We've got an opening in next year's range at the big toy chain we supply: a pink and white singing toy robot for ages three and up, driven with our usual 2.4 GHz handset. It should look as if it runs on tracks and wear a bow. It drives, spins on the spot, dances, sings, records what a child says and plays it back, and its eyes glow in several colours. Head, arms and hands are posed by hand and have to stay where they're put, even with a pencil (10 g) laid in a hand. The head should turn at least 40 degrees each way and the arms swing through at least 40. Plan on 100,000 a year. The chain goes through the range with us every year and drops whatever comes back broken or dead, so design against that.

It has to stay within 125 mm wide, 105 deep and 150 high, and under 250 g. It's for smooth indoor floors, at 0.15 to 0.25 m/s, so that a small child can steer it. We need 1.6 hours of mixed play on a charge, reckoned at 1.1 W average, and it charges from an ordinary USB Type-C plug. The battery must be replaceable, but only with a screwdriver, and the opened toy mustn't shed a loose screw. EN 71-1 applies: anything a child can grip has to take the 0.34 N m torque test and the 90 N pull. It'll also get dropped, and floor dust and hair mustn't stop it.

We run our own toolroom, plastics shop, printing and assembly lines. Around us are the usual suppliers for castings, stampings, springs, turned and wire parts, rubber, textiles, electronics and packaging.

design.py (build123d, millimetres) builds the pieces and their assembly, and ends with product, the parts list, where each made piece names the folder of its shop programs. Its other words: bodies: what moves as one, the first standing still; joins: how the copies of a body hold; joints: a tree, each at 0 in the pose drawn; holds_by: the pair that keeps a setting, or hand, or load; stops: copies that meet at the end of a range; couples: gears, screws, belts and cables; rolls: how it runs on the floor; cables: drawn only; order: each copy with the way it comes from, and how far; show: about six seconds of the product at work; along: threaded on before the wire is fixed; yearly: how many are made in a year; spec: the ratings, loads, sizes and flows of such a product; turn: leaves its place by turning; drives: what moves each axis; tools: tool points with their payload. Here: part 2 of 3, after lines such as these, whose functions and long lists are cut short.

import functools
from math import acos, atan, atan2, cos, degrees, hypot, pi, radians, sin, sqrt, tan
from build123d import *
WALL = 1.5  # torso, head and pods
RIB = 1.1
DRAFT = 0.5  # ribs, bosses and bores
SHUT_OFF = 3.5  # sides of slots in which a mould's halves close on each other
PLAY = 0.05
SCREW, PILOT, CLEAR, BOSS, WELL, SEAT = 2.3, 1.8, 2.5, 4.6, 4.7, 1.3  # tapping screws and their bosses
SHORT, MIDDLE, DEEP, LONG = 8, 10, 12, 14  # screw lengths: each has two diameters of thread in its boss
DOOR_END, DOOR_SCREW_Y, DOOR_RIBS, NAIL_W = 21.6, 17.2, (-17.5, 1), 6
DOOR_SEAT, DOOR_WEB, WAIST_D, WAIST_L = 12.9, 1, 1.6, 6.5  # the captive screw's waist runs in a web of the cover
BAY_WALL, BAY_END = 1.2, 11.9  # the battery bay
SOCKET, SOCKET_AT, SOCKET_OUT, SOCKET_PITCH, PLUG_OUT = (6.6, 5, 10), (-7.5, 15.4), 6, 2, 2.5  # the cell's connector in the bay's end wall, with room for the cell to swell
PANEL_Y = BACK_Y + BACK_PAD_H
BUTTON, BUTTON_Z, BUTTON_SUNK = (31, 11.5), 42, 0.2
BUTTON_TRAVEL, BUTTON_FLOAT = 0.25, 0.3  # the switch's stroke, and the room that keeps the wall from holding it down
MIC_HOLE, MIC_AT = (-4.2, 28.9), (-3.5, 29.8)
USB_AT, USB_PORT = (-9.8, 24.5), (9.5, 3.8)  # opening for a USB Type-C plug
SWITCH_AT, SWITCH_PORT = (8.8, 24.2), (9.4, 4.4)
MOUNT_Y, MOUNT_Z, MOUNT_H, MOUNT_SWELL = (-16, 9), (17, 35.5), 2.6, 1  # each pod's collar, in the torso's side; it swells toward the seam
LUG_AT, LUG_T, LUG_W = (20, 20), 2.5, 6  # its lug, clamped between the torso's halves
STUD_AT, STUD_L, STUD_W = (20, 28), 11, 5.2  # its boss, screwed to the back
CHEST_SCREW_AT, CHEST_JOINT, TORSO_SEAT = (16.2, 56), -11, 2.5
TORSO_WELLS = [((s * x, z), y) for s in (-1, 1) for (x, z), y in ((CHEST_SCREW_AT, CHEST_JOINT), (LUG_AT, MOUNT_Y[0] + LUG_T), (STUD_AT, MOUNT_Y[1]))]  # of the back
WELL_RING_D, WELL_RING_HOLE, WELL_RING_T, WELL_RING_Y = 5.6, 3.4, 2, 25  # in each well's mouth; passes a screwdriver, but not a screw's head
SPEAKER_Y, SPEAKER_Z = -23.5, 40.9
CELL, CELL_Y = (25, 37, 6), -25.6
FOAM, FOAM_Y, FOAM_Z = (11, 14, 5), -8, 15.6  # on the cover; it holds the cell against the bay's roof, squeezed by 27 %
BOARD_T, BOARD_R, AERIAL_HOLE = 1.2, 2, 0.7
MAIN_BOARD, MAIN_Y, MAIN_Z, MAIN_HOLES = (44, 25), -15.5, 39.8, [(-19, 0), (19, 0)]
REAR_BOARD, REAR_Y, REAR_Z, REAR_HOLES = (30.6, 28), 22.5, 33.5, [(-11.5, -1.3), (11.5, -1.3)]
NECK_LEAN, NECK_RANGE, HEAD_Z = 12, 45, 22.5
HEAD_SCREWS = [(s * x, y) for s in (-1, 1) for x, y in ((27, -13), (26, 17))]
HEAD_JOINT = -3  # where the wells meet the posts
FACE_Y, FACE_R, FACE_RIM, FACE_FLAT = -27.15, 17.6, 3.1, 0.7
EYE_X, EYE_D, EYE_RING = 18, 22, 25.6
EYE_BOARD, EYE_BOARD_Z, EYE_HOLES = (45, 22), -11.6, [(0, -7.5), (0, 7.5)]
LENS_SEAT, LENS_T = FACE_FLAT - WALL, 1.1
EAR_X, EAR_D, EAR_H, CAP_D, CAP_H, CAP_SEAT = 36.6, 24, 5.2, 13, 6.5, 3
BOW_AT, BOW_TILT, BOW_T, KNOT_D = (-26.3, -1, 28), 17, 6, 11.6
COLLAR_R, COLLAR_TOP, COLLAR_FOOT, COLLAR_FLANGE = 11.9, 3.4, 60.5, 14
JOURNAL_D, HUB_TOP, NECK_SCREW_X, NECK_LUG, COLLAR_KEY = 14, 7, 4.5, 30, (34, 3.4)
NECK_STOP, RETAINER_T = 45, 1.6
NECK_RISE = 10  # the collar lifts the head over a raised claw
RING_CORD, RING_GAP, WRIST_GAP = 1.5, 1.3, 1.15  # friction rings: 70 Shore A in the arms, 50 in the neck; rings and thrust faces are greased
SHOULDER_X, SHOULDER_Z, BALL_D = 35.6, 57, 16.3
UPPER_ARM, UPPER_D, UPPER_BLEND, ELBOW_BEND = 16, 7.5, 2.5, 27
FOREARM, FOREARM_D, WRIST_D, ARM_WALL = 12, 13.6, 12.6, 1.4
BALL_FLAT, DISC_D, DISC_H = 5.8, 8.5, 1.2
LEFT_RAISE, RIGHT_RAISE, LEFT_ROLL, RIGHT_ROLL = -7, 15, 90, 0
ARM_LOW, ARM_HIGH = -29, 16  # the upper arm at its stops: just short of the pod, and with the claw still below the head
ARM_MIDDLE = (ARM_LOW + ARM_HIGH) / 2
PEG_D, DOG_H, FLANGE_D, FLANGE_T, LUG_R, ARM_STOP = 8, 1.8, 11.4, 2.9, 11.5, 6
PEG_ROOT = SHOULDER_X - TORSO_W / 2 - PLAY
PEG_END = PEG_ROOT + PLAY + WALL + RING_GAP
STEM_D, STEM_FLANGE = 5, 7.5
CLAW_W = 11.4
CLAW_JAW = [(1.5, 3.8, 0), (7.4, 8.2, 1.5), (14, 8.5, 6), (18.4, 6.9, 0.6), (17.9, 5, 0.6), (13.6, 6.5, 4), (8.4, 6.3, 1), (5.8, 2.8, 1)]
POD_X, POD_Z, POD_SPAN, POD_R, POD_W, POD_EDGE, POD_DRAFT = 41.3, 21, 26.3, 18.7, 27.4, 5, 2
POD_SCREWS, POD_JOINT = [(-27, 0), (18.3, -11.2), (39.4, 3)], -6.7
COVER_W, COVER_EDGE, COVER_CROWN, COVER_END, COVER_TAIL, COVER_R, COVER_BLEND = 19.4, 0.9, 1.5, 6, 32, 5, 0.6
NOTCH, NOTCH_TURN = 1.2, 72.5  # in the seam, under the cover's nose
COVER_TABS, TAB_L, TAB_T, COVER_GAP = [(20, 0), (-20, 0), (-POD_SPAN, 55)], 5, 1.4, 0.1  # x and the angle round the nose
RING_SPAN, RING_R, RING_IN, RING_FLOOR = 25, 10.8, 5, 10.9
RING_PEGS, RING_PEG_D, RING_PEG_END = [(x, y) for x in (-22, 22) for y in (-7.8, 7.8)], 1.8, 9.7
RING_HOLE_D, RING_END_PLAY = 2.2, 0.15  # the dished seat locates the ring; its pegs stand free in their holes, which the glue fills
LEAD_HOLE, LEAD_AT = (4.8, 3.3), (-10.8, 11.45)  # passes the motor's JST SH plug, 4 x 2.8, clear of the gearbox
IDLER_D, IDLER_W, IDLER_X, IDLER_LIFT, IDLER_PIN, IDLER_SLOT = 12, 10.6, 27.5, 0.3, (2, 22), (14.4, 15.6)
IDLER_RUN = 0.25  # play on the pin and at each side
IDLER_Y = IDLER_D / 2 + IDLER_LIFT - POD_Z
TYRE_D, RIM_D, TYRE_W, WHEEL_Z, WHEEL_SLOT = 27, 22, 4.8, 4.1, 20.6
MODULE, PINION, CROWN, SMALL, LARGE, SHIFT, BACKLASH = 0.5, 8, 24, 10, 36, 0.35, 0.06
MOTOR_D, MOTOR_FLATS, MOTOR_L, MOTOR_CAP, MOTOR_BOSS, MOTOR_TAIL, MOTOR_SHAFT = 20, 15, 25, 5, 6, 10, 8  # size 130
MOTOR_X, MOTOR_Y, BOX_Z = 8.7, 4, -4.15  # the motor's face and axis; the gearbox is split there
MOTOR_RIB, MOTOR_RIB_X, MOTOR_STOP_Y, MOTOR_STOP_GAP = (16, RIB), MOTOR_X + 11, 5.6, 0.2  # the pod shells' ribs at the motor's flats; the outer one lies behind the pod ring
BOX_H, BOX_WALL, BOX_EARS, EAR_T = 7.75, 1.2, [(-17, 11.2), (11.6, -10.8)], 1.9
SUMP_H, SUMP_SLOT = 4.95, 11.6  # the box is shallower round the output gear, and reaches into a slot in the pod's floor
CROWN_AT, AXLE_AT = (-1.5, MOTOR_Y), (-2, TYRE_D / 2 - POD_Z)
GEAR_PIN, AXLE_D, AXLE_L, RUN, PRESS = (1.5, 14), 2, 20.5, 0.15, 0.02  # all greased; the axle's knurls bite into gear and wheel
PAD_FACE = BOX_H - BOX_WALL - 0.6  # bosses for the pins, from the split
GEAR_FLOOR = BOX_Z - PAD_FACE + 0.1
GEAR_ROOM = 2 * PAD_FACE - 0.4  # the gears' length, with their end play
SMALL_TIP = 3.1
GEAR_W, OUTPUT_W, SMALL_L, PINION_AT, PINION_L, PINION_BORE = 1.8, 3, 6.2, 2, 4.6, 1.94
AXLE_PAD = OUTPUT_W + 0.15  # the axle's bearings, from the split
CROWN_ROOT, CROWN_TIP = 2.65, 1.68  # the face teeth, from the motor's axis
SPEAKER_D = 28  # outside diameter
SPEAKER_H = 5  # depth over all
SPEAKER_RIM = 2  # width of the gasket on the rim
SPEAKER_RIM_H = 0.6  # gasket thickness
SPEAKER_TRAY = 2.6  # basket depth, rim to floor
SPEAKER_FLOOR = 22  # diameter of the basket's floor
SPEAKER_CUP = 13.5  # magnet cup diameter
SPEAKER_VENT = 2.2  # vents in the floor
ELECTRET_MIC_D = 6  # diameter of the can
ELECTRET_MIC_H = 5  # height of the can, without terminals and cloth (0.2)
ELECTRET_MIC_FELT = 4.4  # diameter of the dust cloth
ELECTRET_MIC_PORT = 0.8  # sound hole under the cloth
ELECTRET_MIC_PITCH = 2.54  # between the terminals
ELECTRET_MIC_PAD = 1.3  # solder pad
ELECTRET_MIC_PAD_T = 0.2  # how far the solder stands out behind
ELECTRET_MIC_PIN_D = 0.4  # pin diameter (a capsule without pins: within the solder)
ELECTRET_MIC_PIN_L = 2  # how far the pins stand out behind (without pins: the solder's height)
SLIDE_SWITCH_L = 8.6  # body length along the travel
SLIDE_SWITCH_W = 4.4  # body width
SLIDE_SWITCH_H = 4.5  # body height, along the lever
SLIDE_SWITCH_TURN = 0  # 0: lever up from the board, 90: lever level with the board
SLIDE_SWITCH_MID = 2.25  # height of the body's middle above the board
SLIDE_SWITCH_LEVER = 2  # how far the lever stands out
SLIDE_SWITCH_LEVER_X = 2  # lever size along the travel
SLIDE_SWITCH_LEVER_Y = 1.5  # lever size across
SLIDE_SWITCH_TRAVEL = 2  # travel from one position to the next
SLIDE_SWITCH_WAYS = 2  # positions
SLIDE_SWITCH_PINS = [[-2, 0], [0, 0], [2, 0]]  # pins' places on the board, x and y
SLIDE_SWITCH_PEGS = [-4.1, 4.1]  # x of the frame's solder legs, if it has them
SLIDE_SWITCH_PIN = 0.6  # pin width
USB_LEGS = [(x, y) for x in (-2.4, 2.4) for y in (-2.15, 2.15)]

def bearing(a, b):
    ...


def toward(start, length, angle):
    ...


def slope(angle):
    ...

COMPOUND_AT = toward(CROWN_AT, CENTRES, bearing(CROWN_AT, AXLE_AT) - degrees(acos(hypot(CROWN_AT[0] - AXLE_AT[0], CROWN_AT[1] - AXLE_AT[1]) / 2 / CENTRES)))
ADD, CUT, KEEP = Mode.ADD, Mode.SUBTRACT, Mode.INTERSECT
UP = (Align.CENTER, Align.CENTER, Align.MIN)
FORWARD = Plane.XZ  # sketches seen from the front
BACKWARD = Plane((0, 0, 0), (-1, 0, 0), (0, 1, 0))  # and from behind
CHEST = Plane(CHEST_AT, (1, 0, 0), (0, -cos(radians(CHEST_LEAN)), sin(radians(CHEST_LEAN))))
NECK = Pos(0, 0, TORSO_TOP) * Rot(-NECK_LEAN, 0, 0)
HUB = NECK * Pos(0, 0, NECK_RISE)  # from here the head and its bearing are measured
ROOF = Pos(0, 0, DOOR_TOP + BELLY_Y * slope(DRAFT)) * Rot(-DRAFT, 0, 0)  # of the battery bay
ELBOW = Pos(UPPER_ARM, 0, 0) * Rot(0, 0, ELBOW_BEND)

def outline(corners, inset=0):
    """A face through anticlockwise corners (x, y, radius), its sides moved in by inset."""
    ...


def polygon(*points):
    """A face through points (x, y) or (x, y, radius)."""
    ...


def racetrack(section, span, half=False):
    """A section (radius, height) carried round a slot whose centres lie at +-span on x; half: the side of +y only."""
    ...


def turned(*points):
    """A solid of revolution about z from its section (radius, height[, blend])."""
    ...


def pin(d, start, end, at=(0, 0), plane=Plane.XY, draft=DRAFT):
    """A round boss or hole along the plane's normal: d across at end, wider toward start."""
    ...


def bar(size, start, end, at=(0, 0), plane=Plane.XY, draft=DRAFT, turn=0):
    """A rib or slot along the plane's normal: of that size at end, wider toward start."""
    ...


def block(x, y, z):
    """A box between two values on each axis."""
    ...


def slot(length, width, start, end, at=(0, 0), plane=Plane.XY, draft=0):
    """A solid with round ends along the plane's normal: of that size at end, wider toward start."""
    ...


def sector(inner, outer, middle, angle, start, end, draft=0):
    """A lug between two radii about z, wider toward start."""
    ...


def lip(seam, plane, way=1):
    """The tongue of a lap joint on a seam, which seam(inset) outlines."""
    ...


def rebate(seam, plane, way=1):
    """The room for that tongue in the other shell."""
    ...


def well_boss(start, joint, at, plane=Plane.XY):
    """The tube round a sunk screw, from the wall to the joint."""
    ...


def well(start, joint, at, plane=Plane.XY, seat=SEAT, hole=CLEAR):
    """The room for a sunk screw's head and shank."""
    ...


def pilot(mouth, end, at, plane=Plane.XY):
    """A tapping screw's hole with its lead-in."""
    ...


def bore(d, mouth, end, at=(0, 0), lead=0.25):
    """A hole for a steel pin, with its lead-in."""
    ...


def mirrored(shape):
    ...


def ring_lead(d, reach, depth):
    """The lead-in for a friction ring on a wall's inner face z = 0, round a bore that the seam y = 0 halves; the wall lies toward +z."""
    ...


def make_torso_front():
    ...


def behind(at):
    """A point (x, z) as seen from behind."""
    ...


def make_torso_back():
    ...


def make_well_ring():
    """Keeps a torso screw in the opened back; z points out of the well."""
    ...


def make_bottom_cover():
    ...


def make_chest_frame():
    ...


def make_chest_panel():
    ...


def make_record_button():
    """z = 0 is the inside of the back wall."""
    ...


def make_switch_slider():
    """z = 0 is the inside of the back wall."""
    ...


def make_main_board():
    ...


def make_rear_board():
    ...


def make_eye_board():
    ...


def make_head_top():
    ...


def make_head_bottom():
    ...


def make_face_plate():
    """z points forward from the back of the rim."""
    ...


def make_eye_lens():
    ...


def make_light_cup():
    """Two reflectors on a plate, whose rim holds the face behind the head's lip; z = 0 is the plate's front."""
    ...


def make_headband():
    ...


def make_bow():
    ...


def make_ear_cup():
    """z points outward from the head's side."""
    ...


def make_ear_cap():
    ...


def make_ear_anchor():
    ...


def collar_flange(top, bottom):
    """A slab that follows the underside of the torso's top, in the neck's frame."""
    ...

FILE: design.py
def make_neck_collar():
    r, rim, top = COLLAR_R, NECK_RISE + COLLAR_TOP, NECK_RISE + HUB_TOP + RING_GAP
    with BuildPart() as flange:
        add(collar_flange(WALL + 0.1, WALL + 1.5))
        add(pin(2 * COLLAR_FLANGE, -12, 2, draft=0).fuse(bar(COLLAR_KEY, -11, 1, (0, 0.5), draft=0)), mode=KEEP)
        add(block((-20, 20), (-20, -r - 0.6), (-12, 2)), mode=CUT)
    with BuildPart() as collar:
        add(turned((0, -11), (r - 0.15, -11), (r, -2), (r - 0.2, NECK_RISE + 0.6, 4), (r - 1.7, rim), (JOURNAL_D / 2 + 0.02, rim), (JOURNAL_D / 2 - 0.03, top - 0.3), (JOURNAL_D / 2 - 0.3, top), (0, top)))
        add(flange.part)
        add(turned((0, -11), (r - 1.3, -11), (r - 1.6, NECK_RISE), (r - 2.6, rim - WALL), (JOURNAL_D / 2 - 1.4, rim - WALL), (JOURNAL_D / 2 - WALL, top - WALL), (0, top - WALL)), mode=CUT)
        for x in (-NECK_SCREW_X, NECK_SCREW_X):
            add(pin(BOSS - 0.3, top - 1, NECK_RISE + 0.8, (x, 0)))
            add(pilot(top, NECK_RISE, (x, 0)), mode=CUT)
        add(wire_way(top - 2, top + 1), mode=CUT)
        add(NECK.inverse() * block((-20, 20), (-20, 20), (50, COLLAR_FOOT)), mode=CUT)
    return collar.part


def wire_way(start, end):
    return slot(9, 4, start, end).rotate(Axis.Z, 90)


def make_neck_retainer():
    with BuildPart() as retainer:
        Cylinder(10, RETAINER_T, align=UP)
        add(sector(9, 13.5, 90, NECK_LUG, 0, RETAINER_T))
        with Locations((-NECK_SCREW_X, 0), (NECK_SCREW_X, 0)):
            Hole(CLEAR / 2)
        add(wire_way(-1, 3), mode=CUT)
    return retainer.part


# Arms

def half_turned(*points):
    """The half toward +z of a solid of revolution about x, from its section (x, radius[, blend])."""
    return Solid.revolve(polygon(*points), 180, Axis.X)


@functools.cache
def arm_skin(inset=0):
    """The half of an arm toward +z as a solid."""
    r, wrist = FOREARM_D / 2 - inset, FOREARM - inset
    with BuildPart() as skin:
        with BuildSketch() as section:  # the ball, blended into the upper arm
            Circle(BALL_D / 2 - inset)
            Rectangle(UPPER_ARM, UPPER_D - 2 * inset, align=(Align.MIN, Align.CENTER))
            fillet(section.vertices().group_by(Axis.X)[-2], UPPER_BLEND + inset)
            split(bisect_by=Plane.ZX)
        revolve(axis=Axis.X, revolution_arc=180)
        add(ELBOW * half_turned((inset - 6, 0), (wrist + 0.1, 0), (wrist, WRIST_D / 2 - inset, 0 if inset else 0.4), (inset - 5.9, r + 0.2, 5.6 - inset)))
    return skin.part


def wrist_bore():
    return ELBOW * pin(STEM_D + 0.2, 3, FOREARM + 1, plane=Plane.YZ, draft=0)


def arm_half():
    with BuildPart() as inside:  # bulkhead for the claw's stem
        add(ELBOW * bar((RIB, 16), 8, 0, (5, 0), draft=1))
        add(arm_skin(ARM_WALL / 2), mode=KEEP)
    with BuildPart() as half:
        add(arm_skin())
        add(arm_skin(ARM_WALL), mode=CUT)
        add(inside.part)
        add(wrist_bore(), mode=CUT)
        add(ELBOW * Plane.YZ.offset(FOREARM - ARM_WALL).location * ring_lead(STEM_D + 0.2, STEM_D / 2 + RING_CORD + 0.1, 0.5), mode=CUT)
    return half.part


@functools.cache
def make_left_arm_inner():
    ceiling = BALL_D / 2 - ARM_WALL - 0.45
    with BuildPart() as arm:
        add(arm_half())
        add(pin(PEG_D + 2, ceiling, PEG_ROOT, draft=1))
        add(block((-9, 9), (-9, 9), (PEG_ROOT, 12)), mode=CUT)
        add(pin(PEG_D, PEG_ROOT, PEG_END))  # peg with two dogs on its end
        for turn in (0, 180):
            add(sector(1, PEG_D / 2 - PLAY, turn - ARM_MIDDLE, 90, PEG_END - 0.5, PEG_END + DOG_H - 0.15))
        add(pin(CLEAR, 0, 15, draft=0), mode=CUT)
        add(pin(3.8, FOREARM_D / 2 - 1, 0, (UPPER_ARM, 0)))  # socket at the elbow
        add(pin(1.8, 0, FOREARM_D / 2 - ARM_WALL, (UPPER_ARM, 0)), mode=CUT)
    return arm.part


@functools.cache
def make_right_arm_outer():
    ceiling = BALL_D / 2 - ARM_WALL - 0.45
    with BuildPart() as arm:
        add(arm_half())
        add(pin(10, BALL_FLAT - ARM_WALL, BALL_FLAT, draft=0))
        add(block((-9, 9), (-9, 9), (BALL_FLAT, 12)), mode=CUT)
        add(turned((0, BALL_FLAT), (DISC_D / 2, BALL_FLAT), (DISC_D / 2, BALL_FLAT + DISC_H, 0.6), (0, BALL_FLAT + DISC_H + 0.1)))
        add(pin(BOSS, BALL_FLAT - 1, -ceiling))  # post for the arm's screw
        add(pilot(-ceiling, BALL_FLAT - 0.3, (0, 0)), mode=CUT)
        add(pin(2.6, FOREARM_D / 2 - 1, 0, (UPPER_ARM, 0)))  # peg at the elbow
        add(pin(1.8, 0, -3, (UPPER_ARM, 0), draft=0))
    return arm.part


def make_right_arm_inner():
    return mirrored(make_left_arm_inner())


def make_left_arm_outer():
    return mirrored(make_right_arm_outer())


def make_shoulder_flange():
    """Dogged to the arm's peg; its lug hangs between two ribs of the torso and meets their ends square."""
    half = (ARM_HIGH - ARM_LOW) / 2
    root, tip = toward((0, 0), ARM_STOP, -half), ARM_STOP / cos(radians(half)) - LUG_R * slope(half)
    with BuildPart() as flange:
        Cylinder(FLANGE_D / 2, FLANGE_T, align=UP)
        extrude(polygon((-tip, -LUG_R), (tip, -LUG_R), root, (0, 2), (-root[0], root[1])), FLANGE_T - 0.6)
        for turn in (0, 180):
            add(sector(0.9, PEG_D / 2 + 0.1, turn, 94, -1, DOG_H), mode=CUT)
        Hole(CLEAR / 2)
    return flange.part


def make_claw():
    """x runs out from the wrist; the jaws open along y."""
    jaws = polygon(*((x, -y, r) for x, y, r in CLAW_JAW), *CLAW_JAW[::-1])
    seat = -ARM_WALL - WRIST_GAP
    with BuildPart() as claw:
        extrude(jaws, CLAW_W / 2, both=True, taper=1)
        with BuildSketch(Plane.XZ):  # the tips are rounded
            RectangleRounded(2 * CLAW_JAW[3][0] + 0.2, CLAW_W + 0.02, 3)
        extrude(amount=12, both=True, mode=KEEP)
        add(turned((0, -7.8), (STEM_D / 2 - 0.3, -7.8), (STEM_D / 2, -7.5), (STEM_D / 2, seat - 1.3), (STEM_FLANGE / 2, seat - 1.2), (STEM_FLANGE / 2, seat - 0.06), (STEM_D / 2, seat), (STEM_D / 2, 0.1),
                   (WRIST_D / 2 - 0.2, 0.3), (WRIST_D / 2 - 0.4, 2.6, 0.5), (0, 2.85)).rotate(Axis.Y, 90))
        for way in (-1, 1):  # the palm is cored from both edges
            add(bar((1.1, 5.5), way * 8, way * 0.7, (3.9, 0)), mode=CUT)
    return claw.part


# Pods

@functools.cache
def pod_skin(way, inset=0):
    """The inner (-1) or outer (1) half of a pod as a solid."""
    half = POD_W / 2
    side = [(POD_R - inset, 0), (POD_R - inset - (half - inset) * slope(POD_DRAFT), half - inset, POD_EDGE - inset)]
    skin = racetrack(polygon((0, 0), *side, (0, half - inset)), POD_SPAN)
    if way < 0:
        return skin.mirror(Plane.XY)
    if inset:  # the side is dished for the ring
        dish = [(6.6 + 0.4 * inset, RING_FLOOR - inset), (RING_R + 0.6 + 0.7 * inset, half - inset), (RING_R + 0.6 + 0.7 * inset, half + 1)]
    else:
        dish = [(x + PLAY, z) for x, z in ring_seat()] + [(RING_R + PLAY, half + 1)]
    return skin.cut(racetrack(polygon((0, RING_FLOOR - inset), *dish, (0, half + 1)), RING_SPAN + RING_END_PLAY))


def ring_seat():
    return [(6.6, RING_FLOOR), (RING_R - 1.1, POD_W / 2 - 0.8), (RING_R, POD_W / 2 - 0.8)]


def pod_seam(inset):
    r = POD_R - inset
    return Face(Wire([Edge.make_line((-POD_SPAN, -r), (POD_SPAN, -r)), Edge.make_three_point_arc((POD_SPAN, -r), (POD_SPAN + r, 0), (POD_SPAN, r)),
                      Edge.make_line((POD_SPAN, r), (-POD_SPAN, r)), Edge.make_three_point_arc((-POD_SPAN, r), (-POD_SPAN - r, 0), (-POD_SPAN, -r))]))


def tyre_slot(inset=0):
    return bar((WHEEL_SLOT - 2 * inset, 5), -2, WHEEL_Z + TYRE_W + 0.5, (AXLE_AT[0], -POD_R + 0.5), draft=SHUT_OFF)


def pod_openings(way):
    """Idler slots, the seats of the cover's tabs, the notch under its nose and, in the outer shell, the tyre's slot."""
    idlers = [pin(IDLER_SLOT[0], -way * 2, way * IDLER_SLOT[1] / 2, (x, IDLER_Y), draft=3) for x in (-IDLER_X, IDLER_X)]
    tabs = [Pos(x, 0) * Rot(0, 0, turn) * bar((TAB_L + 0.2, 4), -way * 2, way * (TAB_T / 2 + 0.1), (0, POD_R - 1), draft=4) for x, turn in COVER_TABS]
    notch = Pos(-POD_SPAN, 0) * Rot(0, 0, NOTCH_TURN) * bar((NOTCH, 1.4), -way, way * NOTCH / 2, (0, POD_R - 0.05), draft=0)
    return idlers + tabs + [notch] + [tyre_slot()] * (way > 0)


def idler_bosses(way):
    with BuildPart() as bosses:
        for x in (-IDLER_X, IDLER_X):
            add(pin(4.2, way * 14, way * (IDLER_W / 2 + IDLER_RUN), (x, IDLER_Y)))
            add(bar((3, 4), way * 14, way * (IDLER_SLOT[1] / 2 + 0.2), (x, IDLER_Y - 2)))
    return bosses.part


def idler_bores(way):
    return [pin(IDLER_PIN[0] + PLAY, way * 4, way * (IDLER_PIN[1] / 2 + 0.1), (x, IDLER_Y)) for x in (-IDLER_X, IDLER_X)]


def sump_slot():
    return bar((SUMP_SLOT, 5), WHEEL_Z, BOX_Z - SUMP_H - 0.15, (AXLE_AT[0], -POD_R + 0.5), draft=SHUT_OFF)


def pod_mount():
    """A collar in the torso's side, with a lug at its front and a boss at its back for two of the torso's screws."""
    face, (front, back), (low, high) = -POD_W / 2, MOUNT_Y, MOUNT_Z
    corners = [(y, z - POD_Z, 0) for y, z in ((front, low), (0, low - MOUNT_SWELL), (back, low), (back, high), (0, high + MOUNT_SWELL), (front, high))]
    with BuildPart() as mount:
        loft([Pos(0, 0, face + 1) * outline(corners, -(MOUNT_H + 1) * slope(DRAFT)), Pos(0, 0, face - MOUNT_H) * outline(corners)], ruled=True)
        loft([Pos(0, 0, face + 1) * outline(corners, SEAT), Pos(0, 0, face - MOUNT_H - 1) * outline(corners, SEAT - (MOUNT_H + 2) * slope(DRAFT))], ruled=True, mode=CUT)
        for (x, z), start, end, w in ((LUG_AT, front, front + LUG_T, LUG_W), (STUD_AT, back - STUD_L, back, STUD_W)):
            add(bar((end - start, w), face + 1, x - POD_X, ((start + end) / 2, z - POD_Z)))
            add(pin(w, start, end, (z - POD_Z, x - POD_X), Plane.YZ, 0))
    return mount.part


def mount_holes():
    """The lug's hole and the boss's pilot."""
    lug, stud = ((z - POD_Z, x - POD_X) for x, z in (LUG_AT, STUD_AT))
    return [pin(CLEAR, MOUNT_Y[0] - 0.1, MOUNT_Y[0] + LUG_T + 0.1, lug, Plane.YZ, 0), pilot(MOUNT_Y[1] + 0.03, MOUNT_Y[1] - STUD_L - 0.1, stud, Plane.YZ)]


def stud_coring(grow=0):
    size = (STUD_L - 2 * SEAT + 2 * grow, STUD_W - 2 * SEAT + 2 * grow)
    return bar(size, WALL + 0.5 - POD_W / 2, STUD_AT[0] - POD_X + BOSS / 2 - grow, (MOUNT_Y[1] - STUD_L / 2, STUD_AT[1] - POD_Z))


@functools.cache
def make_left_pod_inner():
    face = -POD_W / 2
    with BuildPart() as inside:
        for at in POD_SCREWS:
            add(well_boss(face, POD_JOINT, at))
        add(bar((4, 4), face, POD_JOINT, (POD_SCREWS[2][0] + 4, POD_SCREWS[2][1])))
        for at in BOX_EARS:
            add(pin(BOSS, face, BOX_Z - EAR_T, at))
        for s in (-1, 1):  # ribs under the motor's flat take its torque
            add(bar(MOTOR_RIB, face, BOX_Z - MOTOR_FLATS / 2 - 0.1, (MOTOR_RIB_X, MOTOR_Y + s * 5.3)))
        add(idler_bosses(-1))
        add(pod_skin(-1, WALL / 2), mode=KEEP)
    with BuildPart() as shell:
        add(pod_skin(-1))
        add(pod_skin(-1, WALL), mode=CUT)
        add(lip(pod_seam, Plane.XY))
        add(pod_openings(-1), mode=CUT)
        add(inside.part)
        add(bar((WHEEL_SLOT + 2, WALL - 0.25), 0, WHEEL_Z - 0.5, (AXLE_AT[0], WALL / 2 + 0.03 - POD_R), draft=1) & tyre_slot(2 * PLAY))  # narrows the tyre's slot
        add(pod_mount())
        add([sump_slot(), stud_coring(), *mount_holes()], mode=CUT)
        add(bar(LEAD_HOLE, face + 3, face - 0.1, LEAD_AT), mode=CUT)
        add(idler_bores(-1), mode=CUT)
        for at in POD_SCREWS:
            add(well(face - 1, POD_JOINT, at), mode=CUT)
        for at in BOX_EARS:
            add(pilot(BOX_Z - EAR_T, face + 0.95, at), mode=CUT)
    return shell.part


@functools.cache
def make_left_pod_outer():
    with BuildPart() as inside:
        for at in POD_SCREWS:
            add(pin(BOSS, POD_W / 2, POD_JOINT, at))
        add(bar(MOTOR_RIB, POD_W / 2, BOX_Z + MOTOR_FLATS / 2 + MOTOR_STOP_GAP, (MOTOR_RIB_X, MOTOR_STOP_Y)))  # catches the motor in a fall on the side
        add(idler_bosses(1))
        add(pod_skin(1, WALL / 2).fuse(block((-31, 42), (-14.5, 8), (POD_JOINT - 1, 0.1))), mode=KEEP)
    with BuildPart() as shell:
        add(pod_skin(1))
        add(pod_skin(1, WALL), mode=CUT)
        add(rebate(pod_seam, Plane.XY), mode=CUT)
        add(pod_openings(1), mode=CUT)
        add(inside.part)
        add(idler_bores(1), mode=CUT)
        for at in POD_SCREWS:
            add(pilot(POD_JOINT, POD_W / 2, at) & pod_skin(1, WALL).fuse(pin(BOSS, POD_JOINT, 1, at)), mode=CUT)
        for at in RING_PEGS:
            add(pin(RING_HOLE_D, RING_FLOOR - 2, POD_W / 2, at, draft=0), mode=CUT)
    return shell.part


def make_right_pod_inner():
    return mirrored(make_left_pod_inner())


def make_right_pod_outer():
    return mirrored(make_left_pod_outer())


def cover_outline():
    """The cover seen from the front, with its rounded ends."""
    with BuildPart() as prism:
        with BuildSketch(Plane.YZ), Locations((COVER_END, 0)):
            RectangleRounded(30, COVER_W - 0.2, COVER_R, align=(Align.MIN, Align.CENTER))
        extrude(amount=70, both=True)
    return prism.part


def make_pod_cover():
    r, w = POD_R + COVER_GAP, COVER_W / 2
    with BuildSketch() as section:
        with BuildLine():
            Polyline((r + COVER_EDGE, -w), (r, -w), (r, w), (r + COVER_EDGE, w))
            ThreePointArc((r + COVER_EDGE, w), (r + COVER_CROWN, 0), (r + COVER_EDGE, -w))
        make_face()
    with BuildPart() as cover:
        add(racetrack(section.face(), POD_SPAN, half=True))
        add(cover_outline(), mode=KEEP)
        with BuildSketch(Plane.XZ), Locations((COVER_TAIL, 0)):
            RectangleRounded(100, COVER_W - 0.2, COVER_R, align=(Align.MAX, Align.CENTER))
        extrude(amount=30, both=True, mode=KEEP)
        crown = [edge for face in cover.faces() if face.area > 20 and face.geom_type != GeomType.PLANE and face.normal_at().Y > 0 for edge in face.edges()]
        fillet([edge for edge in crown if crown.count(edge) == 1], COVER_BLEND)
        for x, turn in COVER_TABS:  # T-shaped tabs that the shells close on
            place, under = Pos(x, 0) * Rot(0, 0, turn), POD_R - WALL - (0.75 if turn else 0.15)
            add(place * block((-TAB_L / 2, TAB_L / 2), (under - 1, r + 0.5), (-TAB_T / 2, TAB_T / 2)))
            add(place * block((-TAB_L / 2 - 2, TAB_L / 2 + 2), (under - 1.2, under), (-TAB_T / 2, TAB_T / 2)))
    return cover.part


def make_pod_ring():
    top = POD_W / 2 + 0.4
    with BuildPart() as ring:
        add(racetrack(polygon((RING_IN, RING_FLOOR), *ring_seat(), (RING_R, top, 0.6), (RING_R - 1.7, top, 1), (RING_IN, RING_FLOOR + 0.8, 0.5)), RING_SPAN))
        for at in RING_PEGS:
            add(pin(RING_PEG_D, RING_FLOOR + 1.6, RING_PEG_END, at, draft=0))
    return ring.part


def make_idler():
    r, w, hub = IDLER_D / 2, IDLER_W / 2, IDLER_PIN[0] / 2 + 1.15
    upper = [(r - 0.1, w, 0.5), (r - 1.3, w), (r - 1.4, 0.6), (hub + 0.1, 0.6), (hub, w), (0, w)]
    with BuildPart() as idler:
        add(turned((r, 0), *upper, *((x, -z, *blend) for x, z, *blend in upper[::-1])))
        add(bore(IDLER_PIN[0] + IDLER_RUN, -w, w), mode=CUT)
    return idler.part


def make_drive_wheel():
    r = RIM_D / 2
    with BuildPart() as wheel:
        add(turned((0, 0), (2.5, 0), (2.6, 1.7), (r - 1.3, 1.7), (r - 1.2, 0), (r, 0), (r, 1.8), (r + 0.5, 1.9), (r + 0.5, TYRE_W - 1.9), (r, TYRE_W - 1.8), (r, TYRE_W), (r - 1.2, TYRE_W), (r - 1.3, TYRE_W - 1.7),
                   (2.6, TYRE_W - 1.7), (2.5, TYRE_W), (0, TYRE_W)))
        add(bore(AXLE_D - PRESS, 0, TYRE_W), mode=CUT)
    return wheel.part


def make_tyre():
    r, outer = RIM_D / 2 - 0.25, TYRE_D / 2
    with BuildPart() as tyre:
        add(turned((r, 0), (outer, 0, 0.8), (outer, TYRE_W, 0.8), (r, TYRE_W), (r, TYRE_W - 1.75), (r + 0.6, TYRE_W - 1.85), (r + 0.6, 1.85), (r, 1.75)))
        for z, first in ((0, 0), (TYRE_W, 9)):  # tread
            with Locations((0, 0, z)), PolarLocations(outer, 20, first):
                Box(1, 1.2, 3.2, mode=CUT)
    return tyre.part


# Gearbox

def gear(teeth, shift, tip=None):
    """Involute teeth, the first one on +x."""
    r = MODULE * teeth / 2
    base, root, tip = r * cos(radians(20)), r + MODULE * (shift - 1.25), tip or r + MODULE * (1 + shift)
    involute = lambda radius: sqrt((radius / base) ** 2 - 1) - acos(base / radius)
    half = lambda radius: degrees((MODULE * (pi / 2 + 2 * shift * slope(20)) - BACKLASH) / (2 * r) + involute(r) - involute(max(radius, base)))
    start = max(base, root)
    radii = [start, (start + tip) / 2, tip]
    edges = []
    for k in range(teeth):
        at = lambda radius, way, k=k: toward((0, 0), radius, 360 * k / teeth + way * half(radius))
        for way in (-1, 1):
            edges.append(Edge.make_three_point_arc(*(at(radius, way) for radius in radii)))
            if root < base:
                edges.append(Edge.make_line(at(root, way), at(base, way)))
        edges += [Edge.make_line(at(tip, -1), at(tip, 1)), Edge.make_line(at(root, 1), at(root, -1, k + 1))]
    face = Face(Wire.combine(edges)[0])
    return face if face.normal_at().Z > 0 else -face


def make_pinion():
    """The teeth point to the motor; the hub runs inside the crown's teeth, 1 mm clear of them."""
    with BuildPart() as pinion:
        extrude(gear(PINION, 0.2, 2.5), PINION_L - 1)
        add(pin(4.2, PINION_L - 1, PINION_L, draft=0))
        add(pin(PINION_BORE, -1, 6, draft=0), mode=CUT)
    return pinion.part


def make_crown_gear():
    """A spur pinion below, face teeth above; z = 0 is the floor of the gears."""
    axis = BOX_Z - GEAR_FLOOR
    root, tip = axis - CROWN_ROOT, axis - CROWN_TIP
    with BuildPart() as tooth:
        for radius, foot, land in ((5.9, 1.04, 0.42), (7.1, 1.62, 0.22)):
            with BuildSketch(Plane.YZ.offset(radius)):
                add(polygon((-foot / 2, root), (foot / 2, root), (land / 2, tip), (-land / 2, tip)))
        loft(ruled=True)
    with BuildPart() as crown:
        extrude(gear(SMALL, SHIFT, SMALL_TIP), root - 1)
        add(pin(14.6, root - 1, root, draft=0))
        with PolarLocations(0, CROWN, 180 / CROWN):
            add(tooth.part)
        add(pin(3.2, root, GEAR_ROOM))
        add(bore(GEAR_PIN[0] + RUN, 0, GEAR_ROOM), mode=CUT)
    return crown.part


def make_compound_gear():
    with BuildPart() as compound:
        extrude(gear(LARGE, -SHIFT), GEAR_W)
        add(turned((2.8, GEAR_W - 0.6), (7, GEAR_W - 0.6), (7, GEAR_W), (2.8, GEAR_W)), mode=CUT)
        add(pin(2 * SMALL_TIP + 0.1, GEAR_W - 1, GEAR_ROOM - SMALL_L))
        extrude(Pos(0, 0, GEAR_ROOM - SMALL_L) * gear(SMALL, SHIFT, SMALL_TIP), SMALL_L)
        add(bore(GEAR_PIN[0] + RUN, 0, GEAR_ROOM), mode=CUT)
    return compound.part


def make_output_gear():
    """z = 0 is the gearbox's split."""
    with BuildPart() as output:
        extrude(gear(LARGE, -SHIFT), OUTPUT_W)
        add(pin(14, -1, OUTPUT_W - 1.3, draft=2), mode=CUT)
        add(pin(4.3, OUTPUT_W - 1, -OUTPUT_W))
        add(bore(AXLE_D - PRESS, -OUTPUT_W, OUTPUT_W), mode=CUT)
    return output.part


def make_drive_axle():
    with BuildPart() as axle:
        Cylinder(AXLE_D / 2, AXLE_L, align=UP)
        chamfer(axle.edges().filter_by(GeomType.CIRCLE), 0.2)
    return axle.part


def motor_can(grow, start, end, cap=False):
    """The motor's section along z."""
    less = 1 if cap else 0
    return pin(MOTOR_D - less + 2 * grow, start, end, draft=0) & block((-15, 15), (-(MOTOR_FLATS - less) / 2 - grow, (MOTOR_FLATS - less) / 2 + grow), (start, end))


MOTOR = Plane((MOTOR_X, MOTOR_Y, 0), (0, 1, 0), (-1, 0, 0))  # in the gearbox's frame, whose z = 0 is its split

@functools.cache
def gearbox_skin(inset=0):
    """The half of the gearbox toward +z as a solid."""
    top, big, taper = BOX_H - inset, MODULE * (LARGE / 2 + 1 - SHIFT) + 0.4 + BOX_WALL - inset, 1
    with BuildPart() as skin:
        add(pin(2 * big - 0.2, 0, top, COMPOUND_AT, draft=taper))
        add(pin(2 * big - 4.2, 0, top, CROWN_AT, draft=taper))
        add(pin(2 * big - 0.2, 0, SUMP_H - inset, AXLE_AT, draft=taper))
        neck = MOTOR_X - CROWN_AT[0] - inset
        add(bar((neck - 0.3, 13.5 - 2 * inset), 0, top, (CROWN_AT[0] + neck / 2, MOTOR_Y - 1), draft=taper))
        add(bar((neck - 0.4, 6 - 2 * inset), 0, top - 2.2, (CROWN_AT[0] + neck / 2, MOTOR_Y + 5.2), draft=taper))  # braces the cradle; the leads pass over the step
    return skin.part


def motor_room(grow):
    r, end = MOTOR_D / 2 + grow, -MOTOR_L - grow
    return MOTOR.location * turned((0, end - 0.35), (r - 0.5, end + 0.02), (r - 0.5, MOTOR_CAP - MOTOR_L - grow + 0.03), (r, MOTOR_CAP - MOTOR_L - grow + 0.05), (r, grow - 0.02), (0, grow + 0.35))


def cradle_openings():
    """Windows at the motor's flats, and notches for its bearings and terminals."""
    notches = [MOTOR.location * pin(d + 0.15, -MOTOR_L / 2, end, draft=0) for d, end in ((MOTOR_BOSS, 2), (MOTOR_TAIL, -MOTOR_L - 3))]
    notches.append(bar((4, 15.6), -1, 1.8, (MOTOR_X + MOTOR_L + 1, MOTOR_Y)))
    return notches + [bar((MOTOR_L + 0.25, 14.4), 0, BOX_H + 1, (MOTOR_X + MOTOR_L / 2, MOTOR_Y))]


def gearbox_half():
    with BuildPart() as cradle:
        add(motor_room(BOX_WALL))
        add(racetrack(polygon((0, -1), (POD_R - WALL - 0.3, -1), (POD_R - WALL - 0.75, BOX_H + 1), (0, BOX_H + 1)), POD_SPAN), mode=KEEP)
    with BuildPart() as half:
        add(gearbox_skin())
        add(cradle.part)
        add(block((-50, 50), (-20, 20), (0, BOX_H)), mode=KEEP)
        for at, root in zip(BOX_EARS, (COMPOUND_AT, (7, -10.8))):
            add(pin(BOSS + 0.6, 0, EAR_T, at, draft=0))
            add(bar((5, BOSS + 0.6), 0, EAR_T, toward(at, 2.5, bearing(at, root)), draft=0, turn=bearing(at, root)))
            add(pin(CLEAR, -1, 3, at, draft=0), mode=CUT)
        add(pin(5.6, SUMP_H - 0.5, BOX_H, AXLE_AT, draft=1))
        add(gearbox_skin(BOX_WALL), mode=CUT)
        add(motor_room(0.1), mode=CUT)
        for opening in cradle_openings():
            add(opening, mode=CUT)
        for at in (CROWN_AT, COMPOUND_AT):  # thrust pads
            add(pin(3.6, BOX_H - 1, PAD_FACE, at, draft=0))
            add(bore(GEAR_PIN[0] + 0.02, PAD_FACE, GEAR_PIN[1] / 2 + 0.1, at, 0.15), mode=CUT)
        add(pin(3.9, BOX_H - 1, AXLE_PAD, AXLE_AT, draft=0))
        add(bore(AXLE_D + RUN, AXLE_PAD, BOX_H, AXLE_AT), mode=CUT)
    return half.part


@functools.cache
def make_gearbox_half_a():
    """The left gearbox's lid and the right one's base."""
    return gearbox_half()


def make_gearbox_half_b():
    """The left gearbox's base and the right one's lid."""
    return mirrored(make_gearbox_half_a())


# Bought parts

def make_screw(length, waist=0):
    """waist: the plain, thinner length under the head of a captive screw."""
    neck = [(SCREW / 2, -waist - 0.3), (WAIST_D / 2, -waist), (WAIST_D / 2, 0)] if waist else [(SCREW / 2, 0)]
    with BuildPart() as screw:
        add(turned((0, -length), (0.25, -length), (SCREW / 2, 1.84 - length), *neck, (2.2, 0), (2.2, 1.1), (1.45, 1.9), (0, 1.9)))
        with Locations((0, 0, 1.9)), PolarLocations(0, 2, angular_range=180):
            Box(2.4, 0.5, 2, mode=CUT)
    return screw.part


def make_dowel(d, length):
    with BuildPart() as dowel:
        Cylinder(d / 2, length, align=UP)
        chamfer(dowel.edges().filter_by(GeomType.CIRCLE), d / 10)
    return dowel.part


def make_friction_ring(inside, cord):
    with BuildPart() as ring:
        Torus((inside + cord) / 2, cord / 2)
    return ring.part


def make_motor():
    with BuildPart() as motor:
        add(motor_can(0, MOTOR_CAP - MOTOR_L, 0))
        fillet(motor.faces().sort_by(Axis.Z)[-1].edges(), 0.9)
        add(motor_can(0, -MOTOR_L, MOTOR_CAP - MOTOR_L, cap=True))
        add(pin(MOTOR_BOSS, 0, 1.6, draft=0))
        add(pin(MOTOR_TAIL, -MOTOR_L, -MOTOR_L - 2, draft=0))
        add(pin(2.04, -2.6, 2, draft=0), mode=CUT)
        with Locations((-6.6, 0, -MOTOR_L - 1.5), (6.6, 0, -MOTOR_L - 1.5)):
            Box(0.4, 2, 3)
    return motor.part


def make_motor_shaft():
    with BuildPart() as shaft:
        add(pin(2, -2.5, MOTOR_SHAFT, draft=0))
        chamfer(shaft.edges().group_by(Axis.Z)[-1], 0.2)
    return shaft.part


def make_motor_capacitor():
    """A ceramic disc whose legs lie on the motor's terminals."""
    with BuildPart() as capacitor:
        add(pin(3.6, -0.45, 0.45, (0, 5.2), draft=0))
        for s in (-1, 1):
            extrude(Pos(0, 0, -0.2) * polygon(*[(s * 6.4, -0.2), (s * 6.4, 0.3), (s * 1, 4.7), (s * 1, 4.2)][::s]), 0.4)
    return capacitor.part


def make_speaker_basket():
    a, b, g = SPEAKER_D / 2 - SPEAKER_RIM - 0.8, SPEAKER_FLOOR / 2, -SPEAKER_RIM_H
    with BuildPart() as basket:
        with BuildSketch(Plane.XZ):  # 0.5 mm sheet, pressed to a tray with a flat rim
            with BuildLine():
                Polyline((0, -SPEAKER_TRAY), (b, -SPEAKER_TRAY), (a, g), (SPEAKER_D / 2, g), (SPEAKER_D / 2, g - 0.5), (a + 0.5, g - 0.5), (b + 0.4, -SPEAKER_TRAY - 0.5), (0, -SPEAKER_TRAY - 0.5), close=True)
            make_face()
        revolve(axis=Axis.Z)
        with PolarLocations((SPEAKER_CUP + SPEAKER_FLOOR) / 4, 6):
            Cylinder(SPEAKER_VENT / 2, 100, mode=Mode.SUBTRACT)
        with Locations((0, 0, -SPEAKER_H)):
            Cylinder(SPEAKER_CUP / 2, SPEAKER_H - SPEAKER_TRAY, align=(Align.CENTER, Align.CENTER, Align.MIN))  # the magnet in its cup
        fillet(basket.edges().group_by(Axis.Z)[0], 0.5)
    return basket.part


def make_speaker_cone():
    a, g, c = SPEAKER_D / 2 - SPEAKER_RIM, -SPEAKER_RIM_H, SPEAKER_CUP * 0.36
    roll, low = 0.07 * SPEAKER_D, -SPEAKER_TRAY + 0.6
    with BuildPart() as cone:
        with BuildSketch(Plane.XZ):  # rim, roll, cone and dome: one curve drawn twice, 0.25 mm apart
            with BuildLine():
                for up in (0, 0.25):
                    Line((a - 0.02, g + up), (a - 0.8, g + up))
                    ThreePointArc((a - 0.8, g + up), (a - 0.8 - roll / 2, g + up + 0.1 * roll), (a - 0.8 - roll, g + up))
                    Line((a - 0.8 - roll, g + up), (c, low + up))
                    ThreePointArc((c, low + up), (c / 2, low + up + 0.19 * c), (0, low + up + 0.25 * c))
                Line((a - 0.02, g), (a - 0.02, g + 0.25))
                Line((0, low + 0.25 * c), (0, low + 0.25 * c + 0.25))
            make_face()
        revolve(axis=Axis.Z)
    return cone.part


def make_speaker_gasket():
    with BuildPart() as gasket:
        Cylinder(SPEAKER_D / 2, SPEAKER_RIM_H, align=(Align.CENTER, Align.CENTER, Align.MAX))
        Cylinder(SPEAKER_D / 2 - SPEAKER_RIM, SPEAKER_RIM_H, align=(Align.CENTER, Align.CENTER, Align.MAX), mode=Mode.SUBTRACT)
    return gasket.part


def make_speaker_terminals():
    wide = (SPEAKER_FLOOR - SPEAKER_CUP) / 2 - 0.6
    with BuildPart() as terminals:
        with Locations((0, -(SPEAKER_FLOOR + SPEAKER_CUP) / 4, -SPEAKER_TRAY - 0.5)):
            Box(SPEAKER_CUP * 0.38, wide, 0.6, align=(Align.CENTER, Align.CENTER, Align.MAX))
        with Locations((-SPEAKER_CUP * 0.1, -(SPEAKER_FLOOR + SPEAKER_CUP) / 4, -SPEAKER_TRAY - 1.1), (SPEAKER_CUP * 0.1, -(SPEAKER_FLOOR + SPEAKER_CUP) / 4, -SPEAKER_TRAY - 1.1)):
            Cylinder(min(wide, SPEAKER_CUP * 0.2) * 0.4, 0.2, align=(Align.CENTER, Align.CENTER, Align.MAX))  # solder
    return terminals.part


def make_cell():
    w, length, t = CELL
    with BuildPart() as cell:
        add(block((-w / 2, w / 2), (4, length), (0, t)))
        fillet(cell.edges().filter_by(Axis.Y), 1.8)
        add(block((0.75 - w / 2, w / 2 - 0.75), (0, 4), (0.6, t - 0.6)))  # protection board under tape
    return cell.part


def make_foam_pad():
    with BuildPart() as foam:
        Box(*FOAM, align=UP)
    return foam.part


def make_cell_socket():
    """For a JST PH plug, 5.8 x 4.5; z points into the bay from the wall on which the flange lies."""
    w, h, length = SOCKET
    with BuildPart() as socket:
        with Locations((0, 0, SOCKET_OUT - length)):
            Box(w, h, length, align=UP)
        Box(w + 1.6, h, 1, align=UP)
        with Locations((0, 0, SOCKET_OUT - 4.4)):
            Box(5.5, 3.7, 5, align=UP, mode=CUT)
    return socket.part


def make_cell_plug():
    """On the cell's leads; z = 0 is the socket's mouth."""
    with BuildPart() as plug:
        with Locations((0, 0, -4.4)):
            Box(5.52, 3.6, 4.4, align=UP)
        Box(5.8, 4.5, PLUG_OUT, align=UP)
    return plug.part


def make_electret_mic_can():
    with BuildPart() as can:
        Cylinder(ELECTRET_MIC_D / 2, ELECTRET_MIC_H, align=(Align.CENTER, Align.CENTER, Align.MIN))
        fillet(can.edges().group_by(Axis.Z)[-1], 0.25)
        fillet(can.edges().group_by(Axis.Z)[0], 0.15)  # the edge is rolled over the board
        Cylinder(ELECTRET_MIC_D / 2 - 0.6, 0.2, align=(Align.CENTER, Align.CENTER, Align.MIN), mode=Mode.SUBTRACT)
        with Locations((0, 0, 0.2)):
            Cylinder(ELECTRET_MIC_D / 2 - 0.2, ELECTRET_MIC_H - 0.4, align=(Align.CENTER, Align.CENTER, Align.MIN), mode=Mode.SUBTRACT)
        with Locations((0, 0, ELECTRET_MIC_H)):
            Cylinder(ELECTRET_MIC_PORT / 2, 1, mode=Mode.SUBTRACT)
    return can.part


def make_electret_mic_cloth():
    with BuildPart() as cloth:
        with Locations((0, 0, ELECTRET_MIC_H)):
            Cylinder(ELECTRET_MIC_FELT / 2, 0.2, align=(Align.CENTER, Align.CENTER, Align.MIN))
    return cloth.part


def make_electret_mic_board():
    with BuildPart() as board:
        with Locations((0, 0, 0.2)):
            Cylinder(ELECTRET_MIC_D / 2 - 0.2, 0.4, align=(Align.CENTER, Align.CENTER, Align.MIN))
    return board.part


def make_electret_mic_terminals():
    with BuildPart() as terminals:
        with Locations((-ELECTRET_MIC_PITCH / 2, 0, 0.2), (ELECTRET_MIC_PITCH / 2, 0, 0.2)):
            Cylinder(ELECTRET_MIC_PAD / 2, ELECTRET_MIC_PAD_T + 0.2, align=(Align.CENTER, Align.CENTER, Align.MAX))
            Cylinder(ELECTRET_MIC_PIN_D / 2, ELECTRET_MIC_PIN_L + 0.2, align=(Align.CENTER, Align.CENTER, Align.MAX))
        with Locations((ELECTRET_MIC_PITCH / 2, 0, 0.2)):  # the track that joins ground to the can
            Box(ELECTRET_MIC_D / 2 - 0.6 - ELECTRET_MIC_PITCH / 2, ELECTRET_MIC_PAD / 2, 0.05, align=(Align.MIN, Align.CENTER, Align.MAX))
    return terminals.part


def make_microphone_sleeve():
    top = PANEL_Y - WALL - REAR_Y + 0.4  # its lip is squeezed against the wall
    with BuildPart() as sleeve:
        add(turned((2.9, 1.5), (3.8, 1.5), (3.8, top), (2.3, top), (2.3, ELECTRET_MIC_H), (2.9, ELECTRET_MIC_H)))
    return sleeve.part


def make_usb_socket():
    """Upright USB Type-C receptacle, mouth 8.34 x 2.56, 6.2 deep; it ends flush with the back, so that a plug goes right home."""
    height = PANEL_Y - REAR_Y
    with BuildPart() as socket:
        add(slot(8.94, 3.16, 0, height))
        add(slot(8.34, 2.56, height - 6.2, height + 1), mode=CUT)
        add(block((-3.35, 3.35), (-0.35, 0.35), (1, height - 1.75)))
        with Locations(*[(x, y * 0.9, 0.15) for x, y in USB_LEGS]):
            Box(0.7, 0.9, 0.3)
        with Locations(*[(x, y, -0.7) for x, y in USB_LEGS]):
            Box(0.7, 0.3, 2)
    return socket.part


def make_slide_switch_body():
    run = SLIDE_SWITCH_TRAVEL * (SLIDE_SWITCH_WAYS - 1)
    with BuildPart() as body:
        with Locations(Location((0, 0, SLIDE_SWITCH_MID), (SLIDE_SWITCH_TURN, 0, 0))):
            Box(SLIDE_SWITCH_L - 0.4, SLIDE_SWITCH_W - 0.4, SLIDE_SWITCH_H)  # base
            with Locations((0, 0, 0.4)):
                Box(SLIDE_SWITCH_L, SLIDE_SWITCH_W, SLIDE_SWITCH_H - 0.8)  # steel frame folded round it
            with Locations((0, 0, SLIDE_SWITCH_H / 2)):
                Box(SLIDE_SWITCH_LEVER_X + run + 0.2, SLIDE_SWITCH_LEVER_Y + 0.2, 2, mode=Mode.SUBTRACT)
        with Locations(*[(x, y, -1.2) for x, y in SLIDE_SWITCH_PINS]):
            Box(SLIDE_SWITCH_PIN, 0.4, 4)
        for x in SLIDE_SWITCH_PEGS:
            with Locations((x, 0, -1)):
                Box(0.3, 1.1, 4)
    return body.part


def make_slide_switch_lever():
    with BuildPart() as lever:  # drawn at the -x end of its travel
        with Locations(Location((-SLIDE_SWITCH_TRAVEL * (SLIDE_SWITCH_WAYS - 1) / 2, 0, SLIDE_SWITCH_MID), (SLIDE_SWITCH_TURN, 0, 0))):
            with Locations((0, 0, SLIDE_SWITCH_H / 2 - 0.95)):
                Box(SLIDE_SWITCH_LEVER_X, SLIDE_SWITCH_LEVER_Y, SLIDE_SWITCH_LEVER + 0.95, align=(Align.CENTER, Align.CENTER, Align.MIN))
    return lever.part


def make_record_switch():
    with BuildPart() as switch:
        Box(6, 6, 3.5, align=UP)
        add(pin(3.7, 2.7 - BUTTON_TRAVEL, 4, draft=0), mode=CUT)
        with GridLocations(7.4, 4.5, 2, 2):
            Box(1.6, 0.7, 0.3, align=UP)
    return switch.part


def make_record_switch_plunger():
    with BuildPart() as plunger:
        add(pin(3.5, 2.7, 5, draft=0))
    return plunger.part


# Places

HEAD = HUB * Pos(0, 0, HEAD_Z)
FACE = HEAD * FORWARD.offset(-FACE_Y).location
EARS = [HEAD * Plane((s * EAR_X, 0, 0), (0, s, 0), (s, 0, 0)).location for s in (1, -1)]
PODS = [Plane.YZ.offset(s * POD_X).location * Pos(0, POD_Z, 0) for s in (1, -1)]
ARMS = [Plane((s * SHOULDER_X, 0, SHOULDER_Z), (0, -1, 0), (-1, 0, 0)).location * Rot(0, 0, lift) for s, lift in ((1, LEFT_RAISE), (-1, RIGHT_RAISE))]
WRISTS = [arm * ELBOW * Pos(FOREARM, 0, 0) for arm in ARMS]
MAIN = BACKWARD.offset(MAIN_Y).location * Pos(0, MAIN_Z, 0)
REAR = FORWARD.offset(-REAR_Y).location * Pos(0, REAR_Z, 0)
SPEAKER = FORWARD.offset(-SPEAKER_Y).location * Pos(0, SPEAKER_Z) * Rot(0, 0, 180)
CONNECTOR = FORWARD.offset(-BAY_END).location * Pos(*SOCKET_AT)
FLIP = Rot(180, 0, 0)
SIDES = (1, -1)  # left, right
COMPOUND_TURN = bearing(COMPOUND_AT, CROWN_AT) + 180 / LARGE + bearing(CROWN_AT, COMPOUND_AT) * SMALL / LARGE
OUTPUT_TURN = bearing(AXLE_AT, COMPOUND_AT) + 180 / LARGE + (bearing(COMPOUND_AT, AXLE_AT) - COMPOUND_TURN) * SMALL / LARGE


def in_pods(at, z, turn=0):
    """The same place in both pods, with z pointing outward."""
    return [pod * Pos(*at, s * z) * Rot(0, 0, turn) * (FLIP if s < 0 else Pos()) for pod, s in zip(PODS, SIDES)]


def in_arms(z):
    """A place on both shoulders' axes, with z pointing inward."""
    return [arm * Pos(0, 0, s * z) * Rot(0, 0, -ARM_MIDDLE) * Rot(0, 90 - 90 * s, 0) for arm, s in zip(ARMS, SIDES)]


def on_rear(at, y=REAR_Y):
    return BACKWARD.offset(y).location * Pos(*behind(at))


MOTORS = [pod * Pos(0, 0, s * BOX_Z) * MOTOR.location for pod, s in zip(PODS, SIDES)]

if __name__ == "__main__":
    short, middle, deep, long = (make_screw(length) for length in (SHORT, MIDDLE, DEEP, LONG))
    half_a, half_b = make_gearbox_half_a(), make_gearbox_half_b()
    copies = lambda places, piece: [place * piece for place in places]
    assembly = Compound(children=[
        Pos() * make_torso_front(),  # Torso front-1
        Pos() * make_torso_back(),  # Torso back-1
        Pos() * make_bottom_cover(),  # Bottom cover-1
        CHEST.location * make_chest_frame(),  # Chest frame-1
        CHEST.location * Pos(0, 0.3) * make_chest_panel(),  # Chest panel-1
        on_rear((0, BUTTON_Z), PANEL_Y - WALL) * make_record_button(),  # Record button-1
        on_rear(SWITCH_AT, PANEL_Y - WALL) * Pos(SLIDE_SWITCH_TRAVEL / 2, 0) * make_switch_slider(),  # Switch slider-1
        MAIN * make_main_board(),  # Main board-1
        REAR * make_rear_board(),  # Rear board-1
        on_rear(SWITCH_AT) * Rot(0, 0, 180) * make_slide_switch_body(),  # Power switch-1
        on_rear(SWITCH_AT) * Rot(0, 0, 180) * make_slide_switch_lever(),  # Power switch lever-1
        on_rear((0, BUTTON_Z)) * make_record_switch(),  # Record switch-1
        on_rear((0, BUTTON_Z)) * make_record_switch_plunger(),  # Record switch plunger-1
        on_rear(USB_AT) * make_usb_socket(),  # USB socket-1
        on_rear(MIC_AT) * make_electret_mic_can(),  # Microphone-1
        on_rear(MIC_AT) * make_electret_mic_cloth(),  # Microphone cloth-1
        on_rear(MIC_AT) * make_electret_mic_board(),  # Microphone back-1
        on_rear(MIC_AT) * make_electret_mic_terminals(),  # Microphone pins-1
        on_rear(MIC_AT) * make_microphone_sleeve(),  # Microphone sleeve-1
        SPEAKER * make_speaker_basket(),  # Speaker-1
        SPEAKER * make_speaker_cone(),  # Speaker cone-1
        SPEAKER * make_speaker_gasket(),  # Speaker gasket-1
        SPEAKER * make_speaker_terminals(),  # Speaker terminals-1
        ROOF * Pos(0, CELL_Y, -CELL[2]) * make_cell(),  # Cell-1
        Pos(0, FOAM_Y, FOAM_Z) * make_foam_pad(),  # Foam pad-1
        CONNECTOR * make_cell_socket(),  # Cell socket-1
        CONNECTOR * Pos(0, 0, SOCKET_OUT) * make_cell_plug(),  # Cell plug-1
        NECK * make_neck_collar(),  # Neck collar-1
        HUB * Pos(0, 0, HUB_TOP + RING_GAP) * make_neck_retainer(),  # Neck retainer-1
        HUB * Pos(0, 0, HUB_TOP + RING_GAP / 2) * make_friction_ring(JOURNAL_D, RING_CORD),  # Neck friction ring-1
        HEAD * make_head_top(),  # Head top-1
        HEAD * make_head_bottom(),  # Head bottom-1
        FACE * make_face_plate(),  # Face plate-1
        *copies([FACE * Pos(s * EYE_X, 0, LENS_SEAT) for s in SIDES], make_eye_lens()),  # Eye lens
        FACE * Pos(0, 0, LENS_SEAT - LENS_T) * make_light_cup(),  # Light cup-1
        FACE * Pos(0, 0, EYE_BOARD_Z - BOARD_T) * make_eye_board(),  # Eye board-1
        HEAD * make_headband(),  # Headband-1
        HEAD * Pos(*BOW_AT) * FORWARD.location * Rot(0, 0, BOW_TILT) * make_bow(),  # Bow-1
        *copies(EARS, make_ear_cup()),  # Ear cup
        *copies(EARS, make_ear_cap()),  # Ear cap
        *copies(EARS, make_ear_anchor()),  # Ear anchor
        ARMS[0] * make_left_arm_inner(),  # Left arm inner-1
        ARMS[0] * make_left_arm_outer(),  # Left arm outer-1
        ARMS[1] * make_right_arm_inner(),  # Right arm inner-1
        ARMS[1] * make_right_arm_outer(),  # Right arm outer-1
        *copies(in_arms(PEG_END), make_shoulder_flange()),  # Shoulder flange
        *copies(in_arms(PEG_END - RING_GAP / 2), make_friction_ring(PEG_D, RING_CORD)),  # Shoulder friction ring
        *copies([wrist * Rot(roll, 0, 0) for wrist, roll in zip(WRISTS, (LEFT_ROLL, RIGHT_ROLL))], make_claw()),  # Claw
        *copies([wrist * Pos(-ARM_WALL - WRIST_GAP / 2, 0, 0) * Rot(0, 90, 0) for wrist in WRISTS], make_friction_ring(STEM_D, RING_CORD)),  # Wrist friction ring
        PODS[0] * make_left_pod_inner(),  # Left pod inner-1
        PODS[0] * make_left_pod_outer(),  # Left pod outer-1
        PODS[1] * make_right_pod_inner(),  # Right pod inner-1
        PODS[1] * make_right_pod_outer(),  # Right pod outer-1
        *copies(PODS, make_pod_cover()),  # Pod cover
        *copies(in_pods((0, 0), 0), make_pod_ring()),  # Pod ring
        *copies([p for x in (-IDLER_X, IDLER_X) for p in in_pods((x, IDLER_Y), 0)], make_idler()),  # Idler
        *copies([p for x in (-IDLER_X, IDLER_X) for p in in_pods((x, IDLER_Y), -IDLER_PIN[1] / 2)], make_dowel(*IDLER_PIN)),  # Idler pin
        *copies([pod * Pos(0, 0, s * BOX_Z) for pod, s in zip(PODS, SIDES)], half_a),  # Gearbox half A
        *copies([pod * Pos(0, 0, s * BOX_Z) for pod, s in zip(PODS, SIDES)], half_b),  # Gearbox half B
        *copies(MOTORS, make_motor()),  # Motor
        *copies(MOTORS, make_motor_shaft()),  # Motor shaft
        *copies([m * Pos(0, 0, -MOTOR_L - 2.55) * Rot(0, 0, 90 + 90 * s) for m, s in zip(MOTORS, SIDES)], make_motor_capacitor()),  # Motor capacitor
        *copies([m * Pos(0, 0, PINION_AT) for m in MOTORS], make_pinion()),  # Pinion
        *copies(in_pods(CROWN_AT, GEAR_FLOOR), make_crown_gear()),  # Crown gear
        *copies(in_pods(COMPOUND_AT, GEAR_FLOOR, COMPOUND_TURN), make_compound_gear()),  # Compound gear
        *copies(in_pods(AXLE_AT, BOX_Z, OUTPUT_TURN), make_output_gear()),  # Output gear
        *copies([p for at in (CROWN_AT, COMPOUND_AT) for p in in_pods(at, BOX_Z - GEAR_PIN[1] / 2)], make_dowel(*GEAR_PIN)),  # Gear pin
        *copies(in_pods(AXLE_AT, BOX_Z - BOX_H), make_drive_axle()),  # Drive axle
        *copies(in_pods(AXLE_AT, WHEEL_Z), make_drive_wheel()),  # Drive wheel
        *copies(in_pods(AXLE_AT, WHEEL_Z), make_tyre()),  # Tyre
        *copies([BACKWARD.offset(end + TORSO_SEAT).location * Pos(*at) for at, end in TORSO_WELLS], deep),  # Torso screw
        *copies([BACKWARD.offset(WELL_RING_Y).location * Pos(*at) for at, _ in TORSO_WELLS], make_well_ring()),  # Well ring
        *copies([MAIN * Pos(*at, BOARD_T) for at in MAIN_HOLES] + [REAR * Pos(*at, BOARD_T) for at in REAR_HOLES] + [FACE * Pos(*at, EYE_BOARD_Z - BOARD_T) * FLIP for at in EYE_HOLES], short),  # Board screw
        Pos(0, DOOR_SCREW_Y, DOOR_SEAT) * FLIP * make_screw(DEEP, WAIST_L),  # Cover screw-1
        *copies([HUB * Pos(s * NECK_SCREW_X, 0, HUB_TOP + RING_GAP + RETAINER_T) for s in SIDES], short),  # Neck screw
        *copies([HEAD * Pos(*at, HEAD_JOINT - SEAT) * FLIP for at in HEAD_SCREWS], short),  # Head screw
        *copies([ear * Pos(0, 0, CAP_SEAT) for ear in EARS], middle),  # Ear screw
        *copies(in_arms(PEG_END + FLANGE_T), long),  # Arm screw
        *copies([p for at in BOX_EARS for p in in_pods(at, BOX_Z + EAR_T)], middle),  # Gearbox screw
        *copies([p * FLIP for at in POD_SCREWS for p in in_pods(at, POD_JOINT - SEAT)], short),  # Pod screw
    ])

WHITE, PINK = "#f3f1f5 plastic", "#f58fb1 plastic"
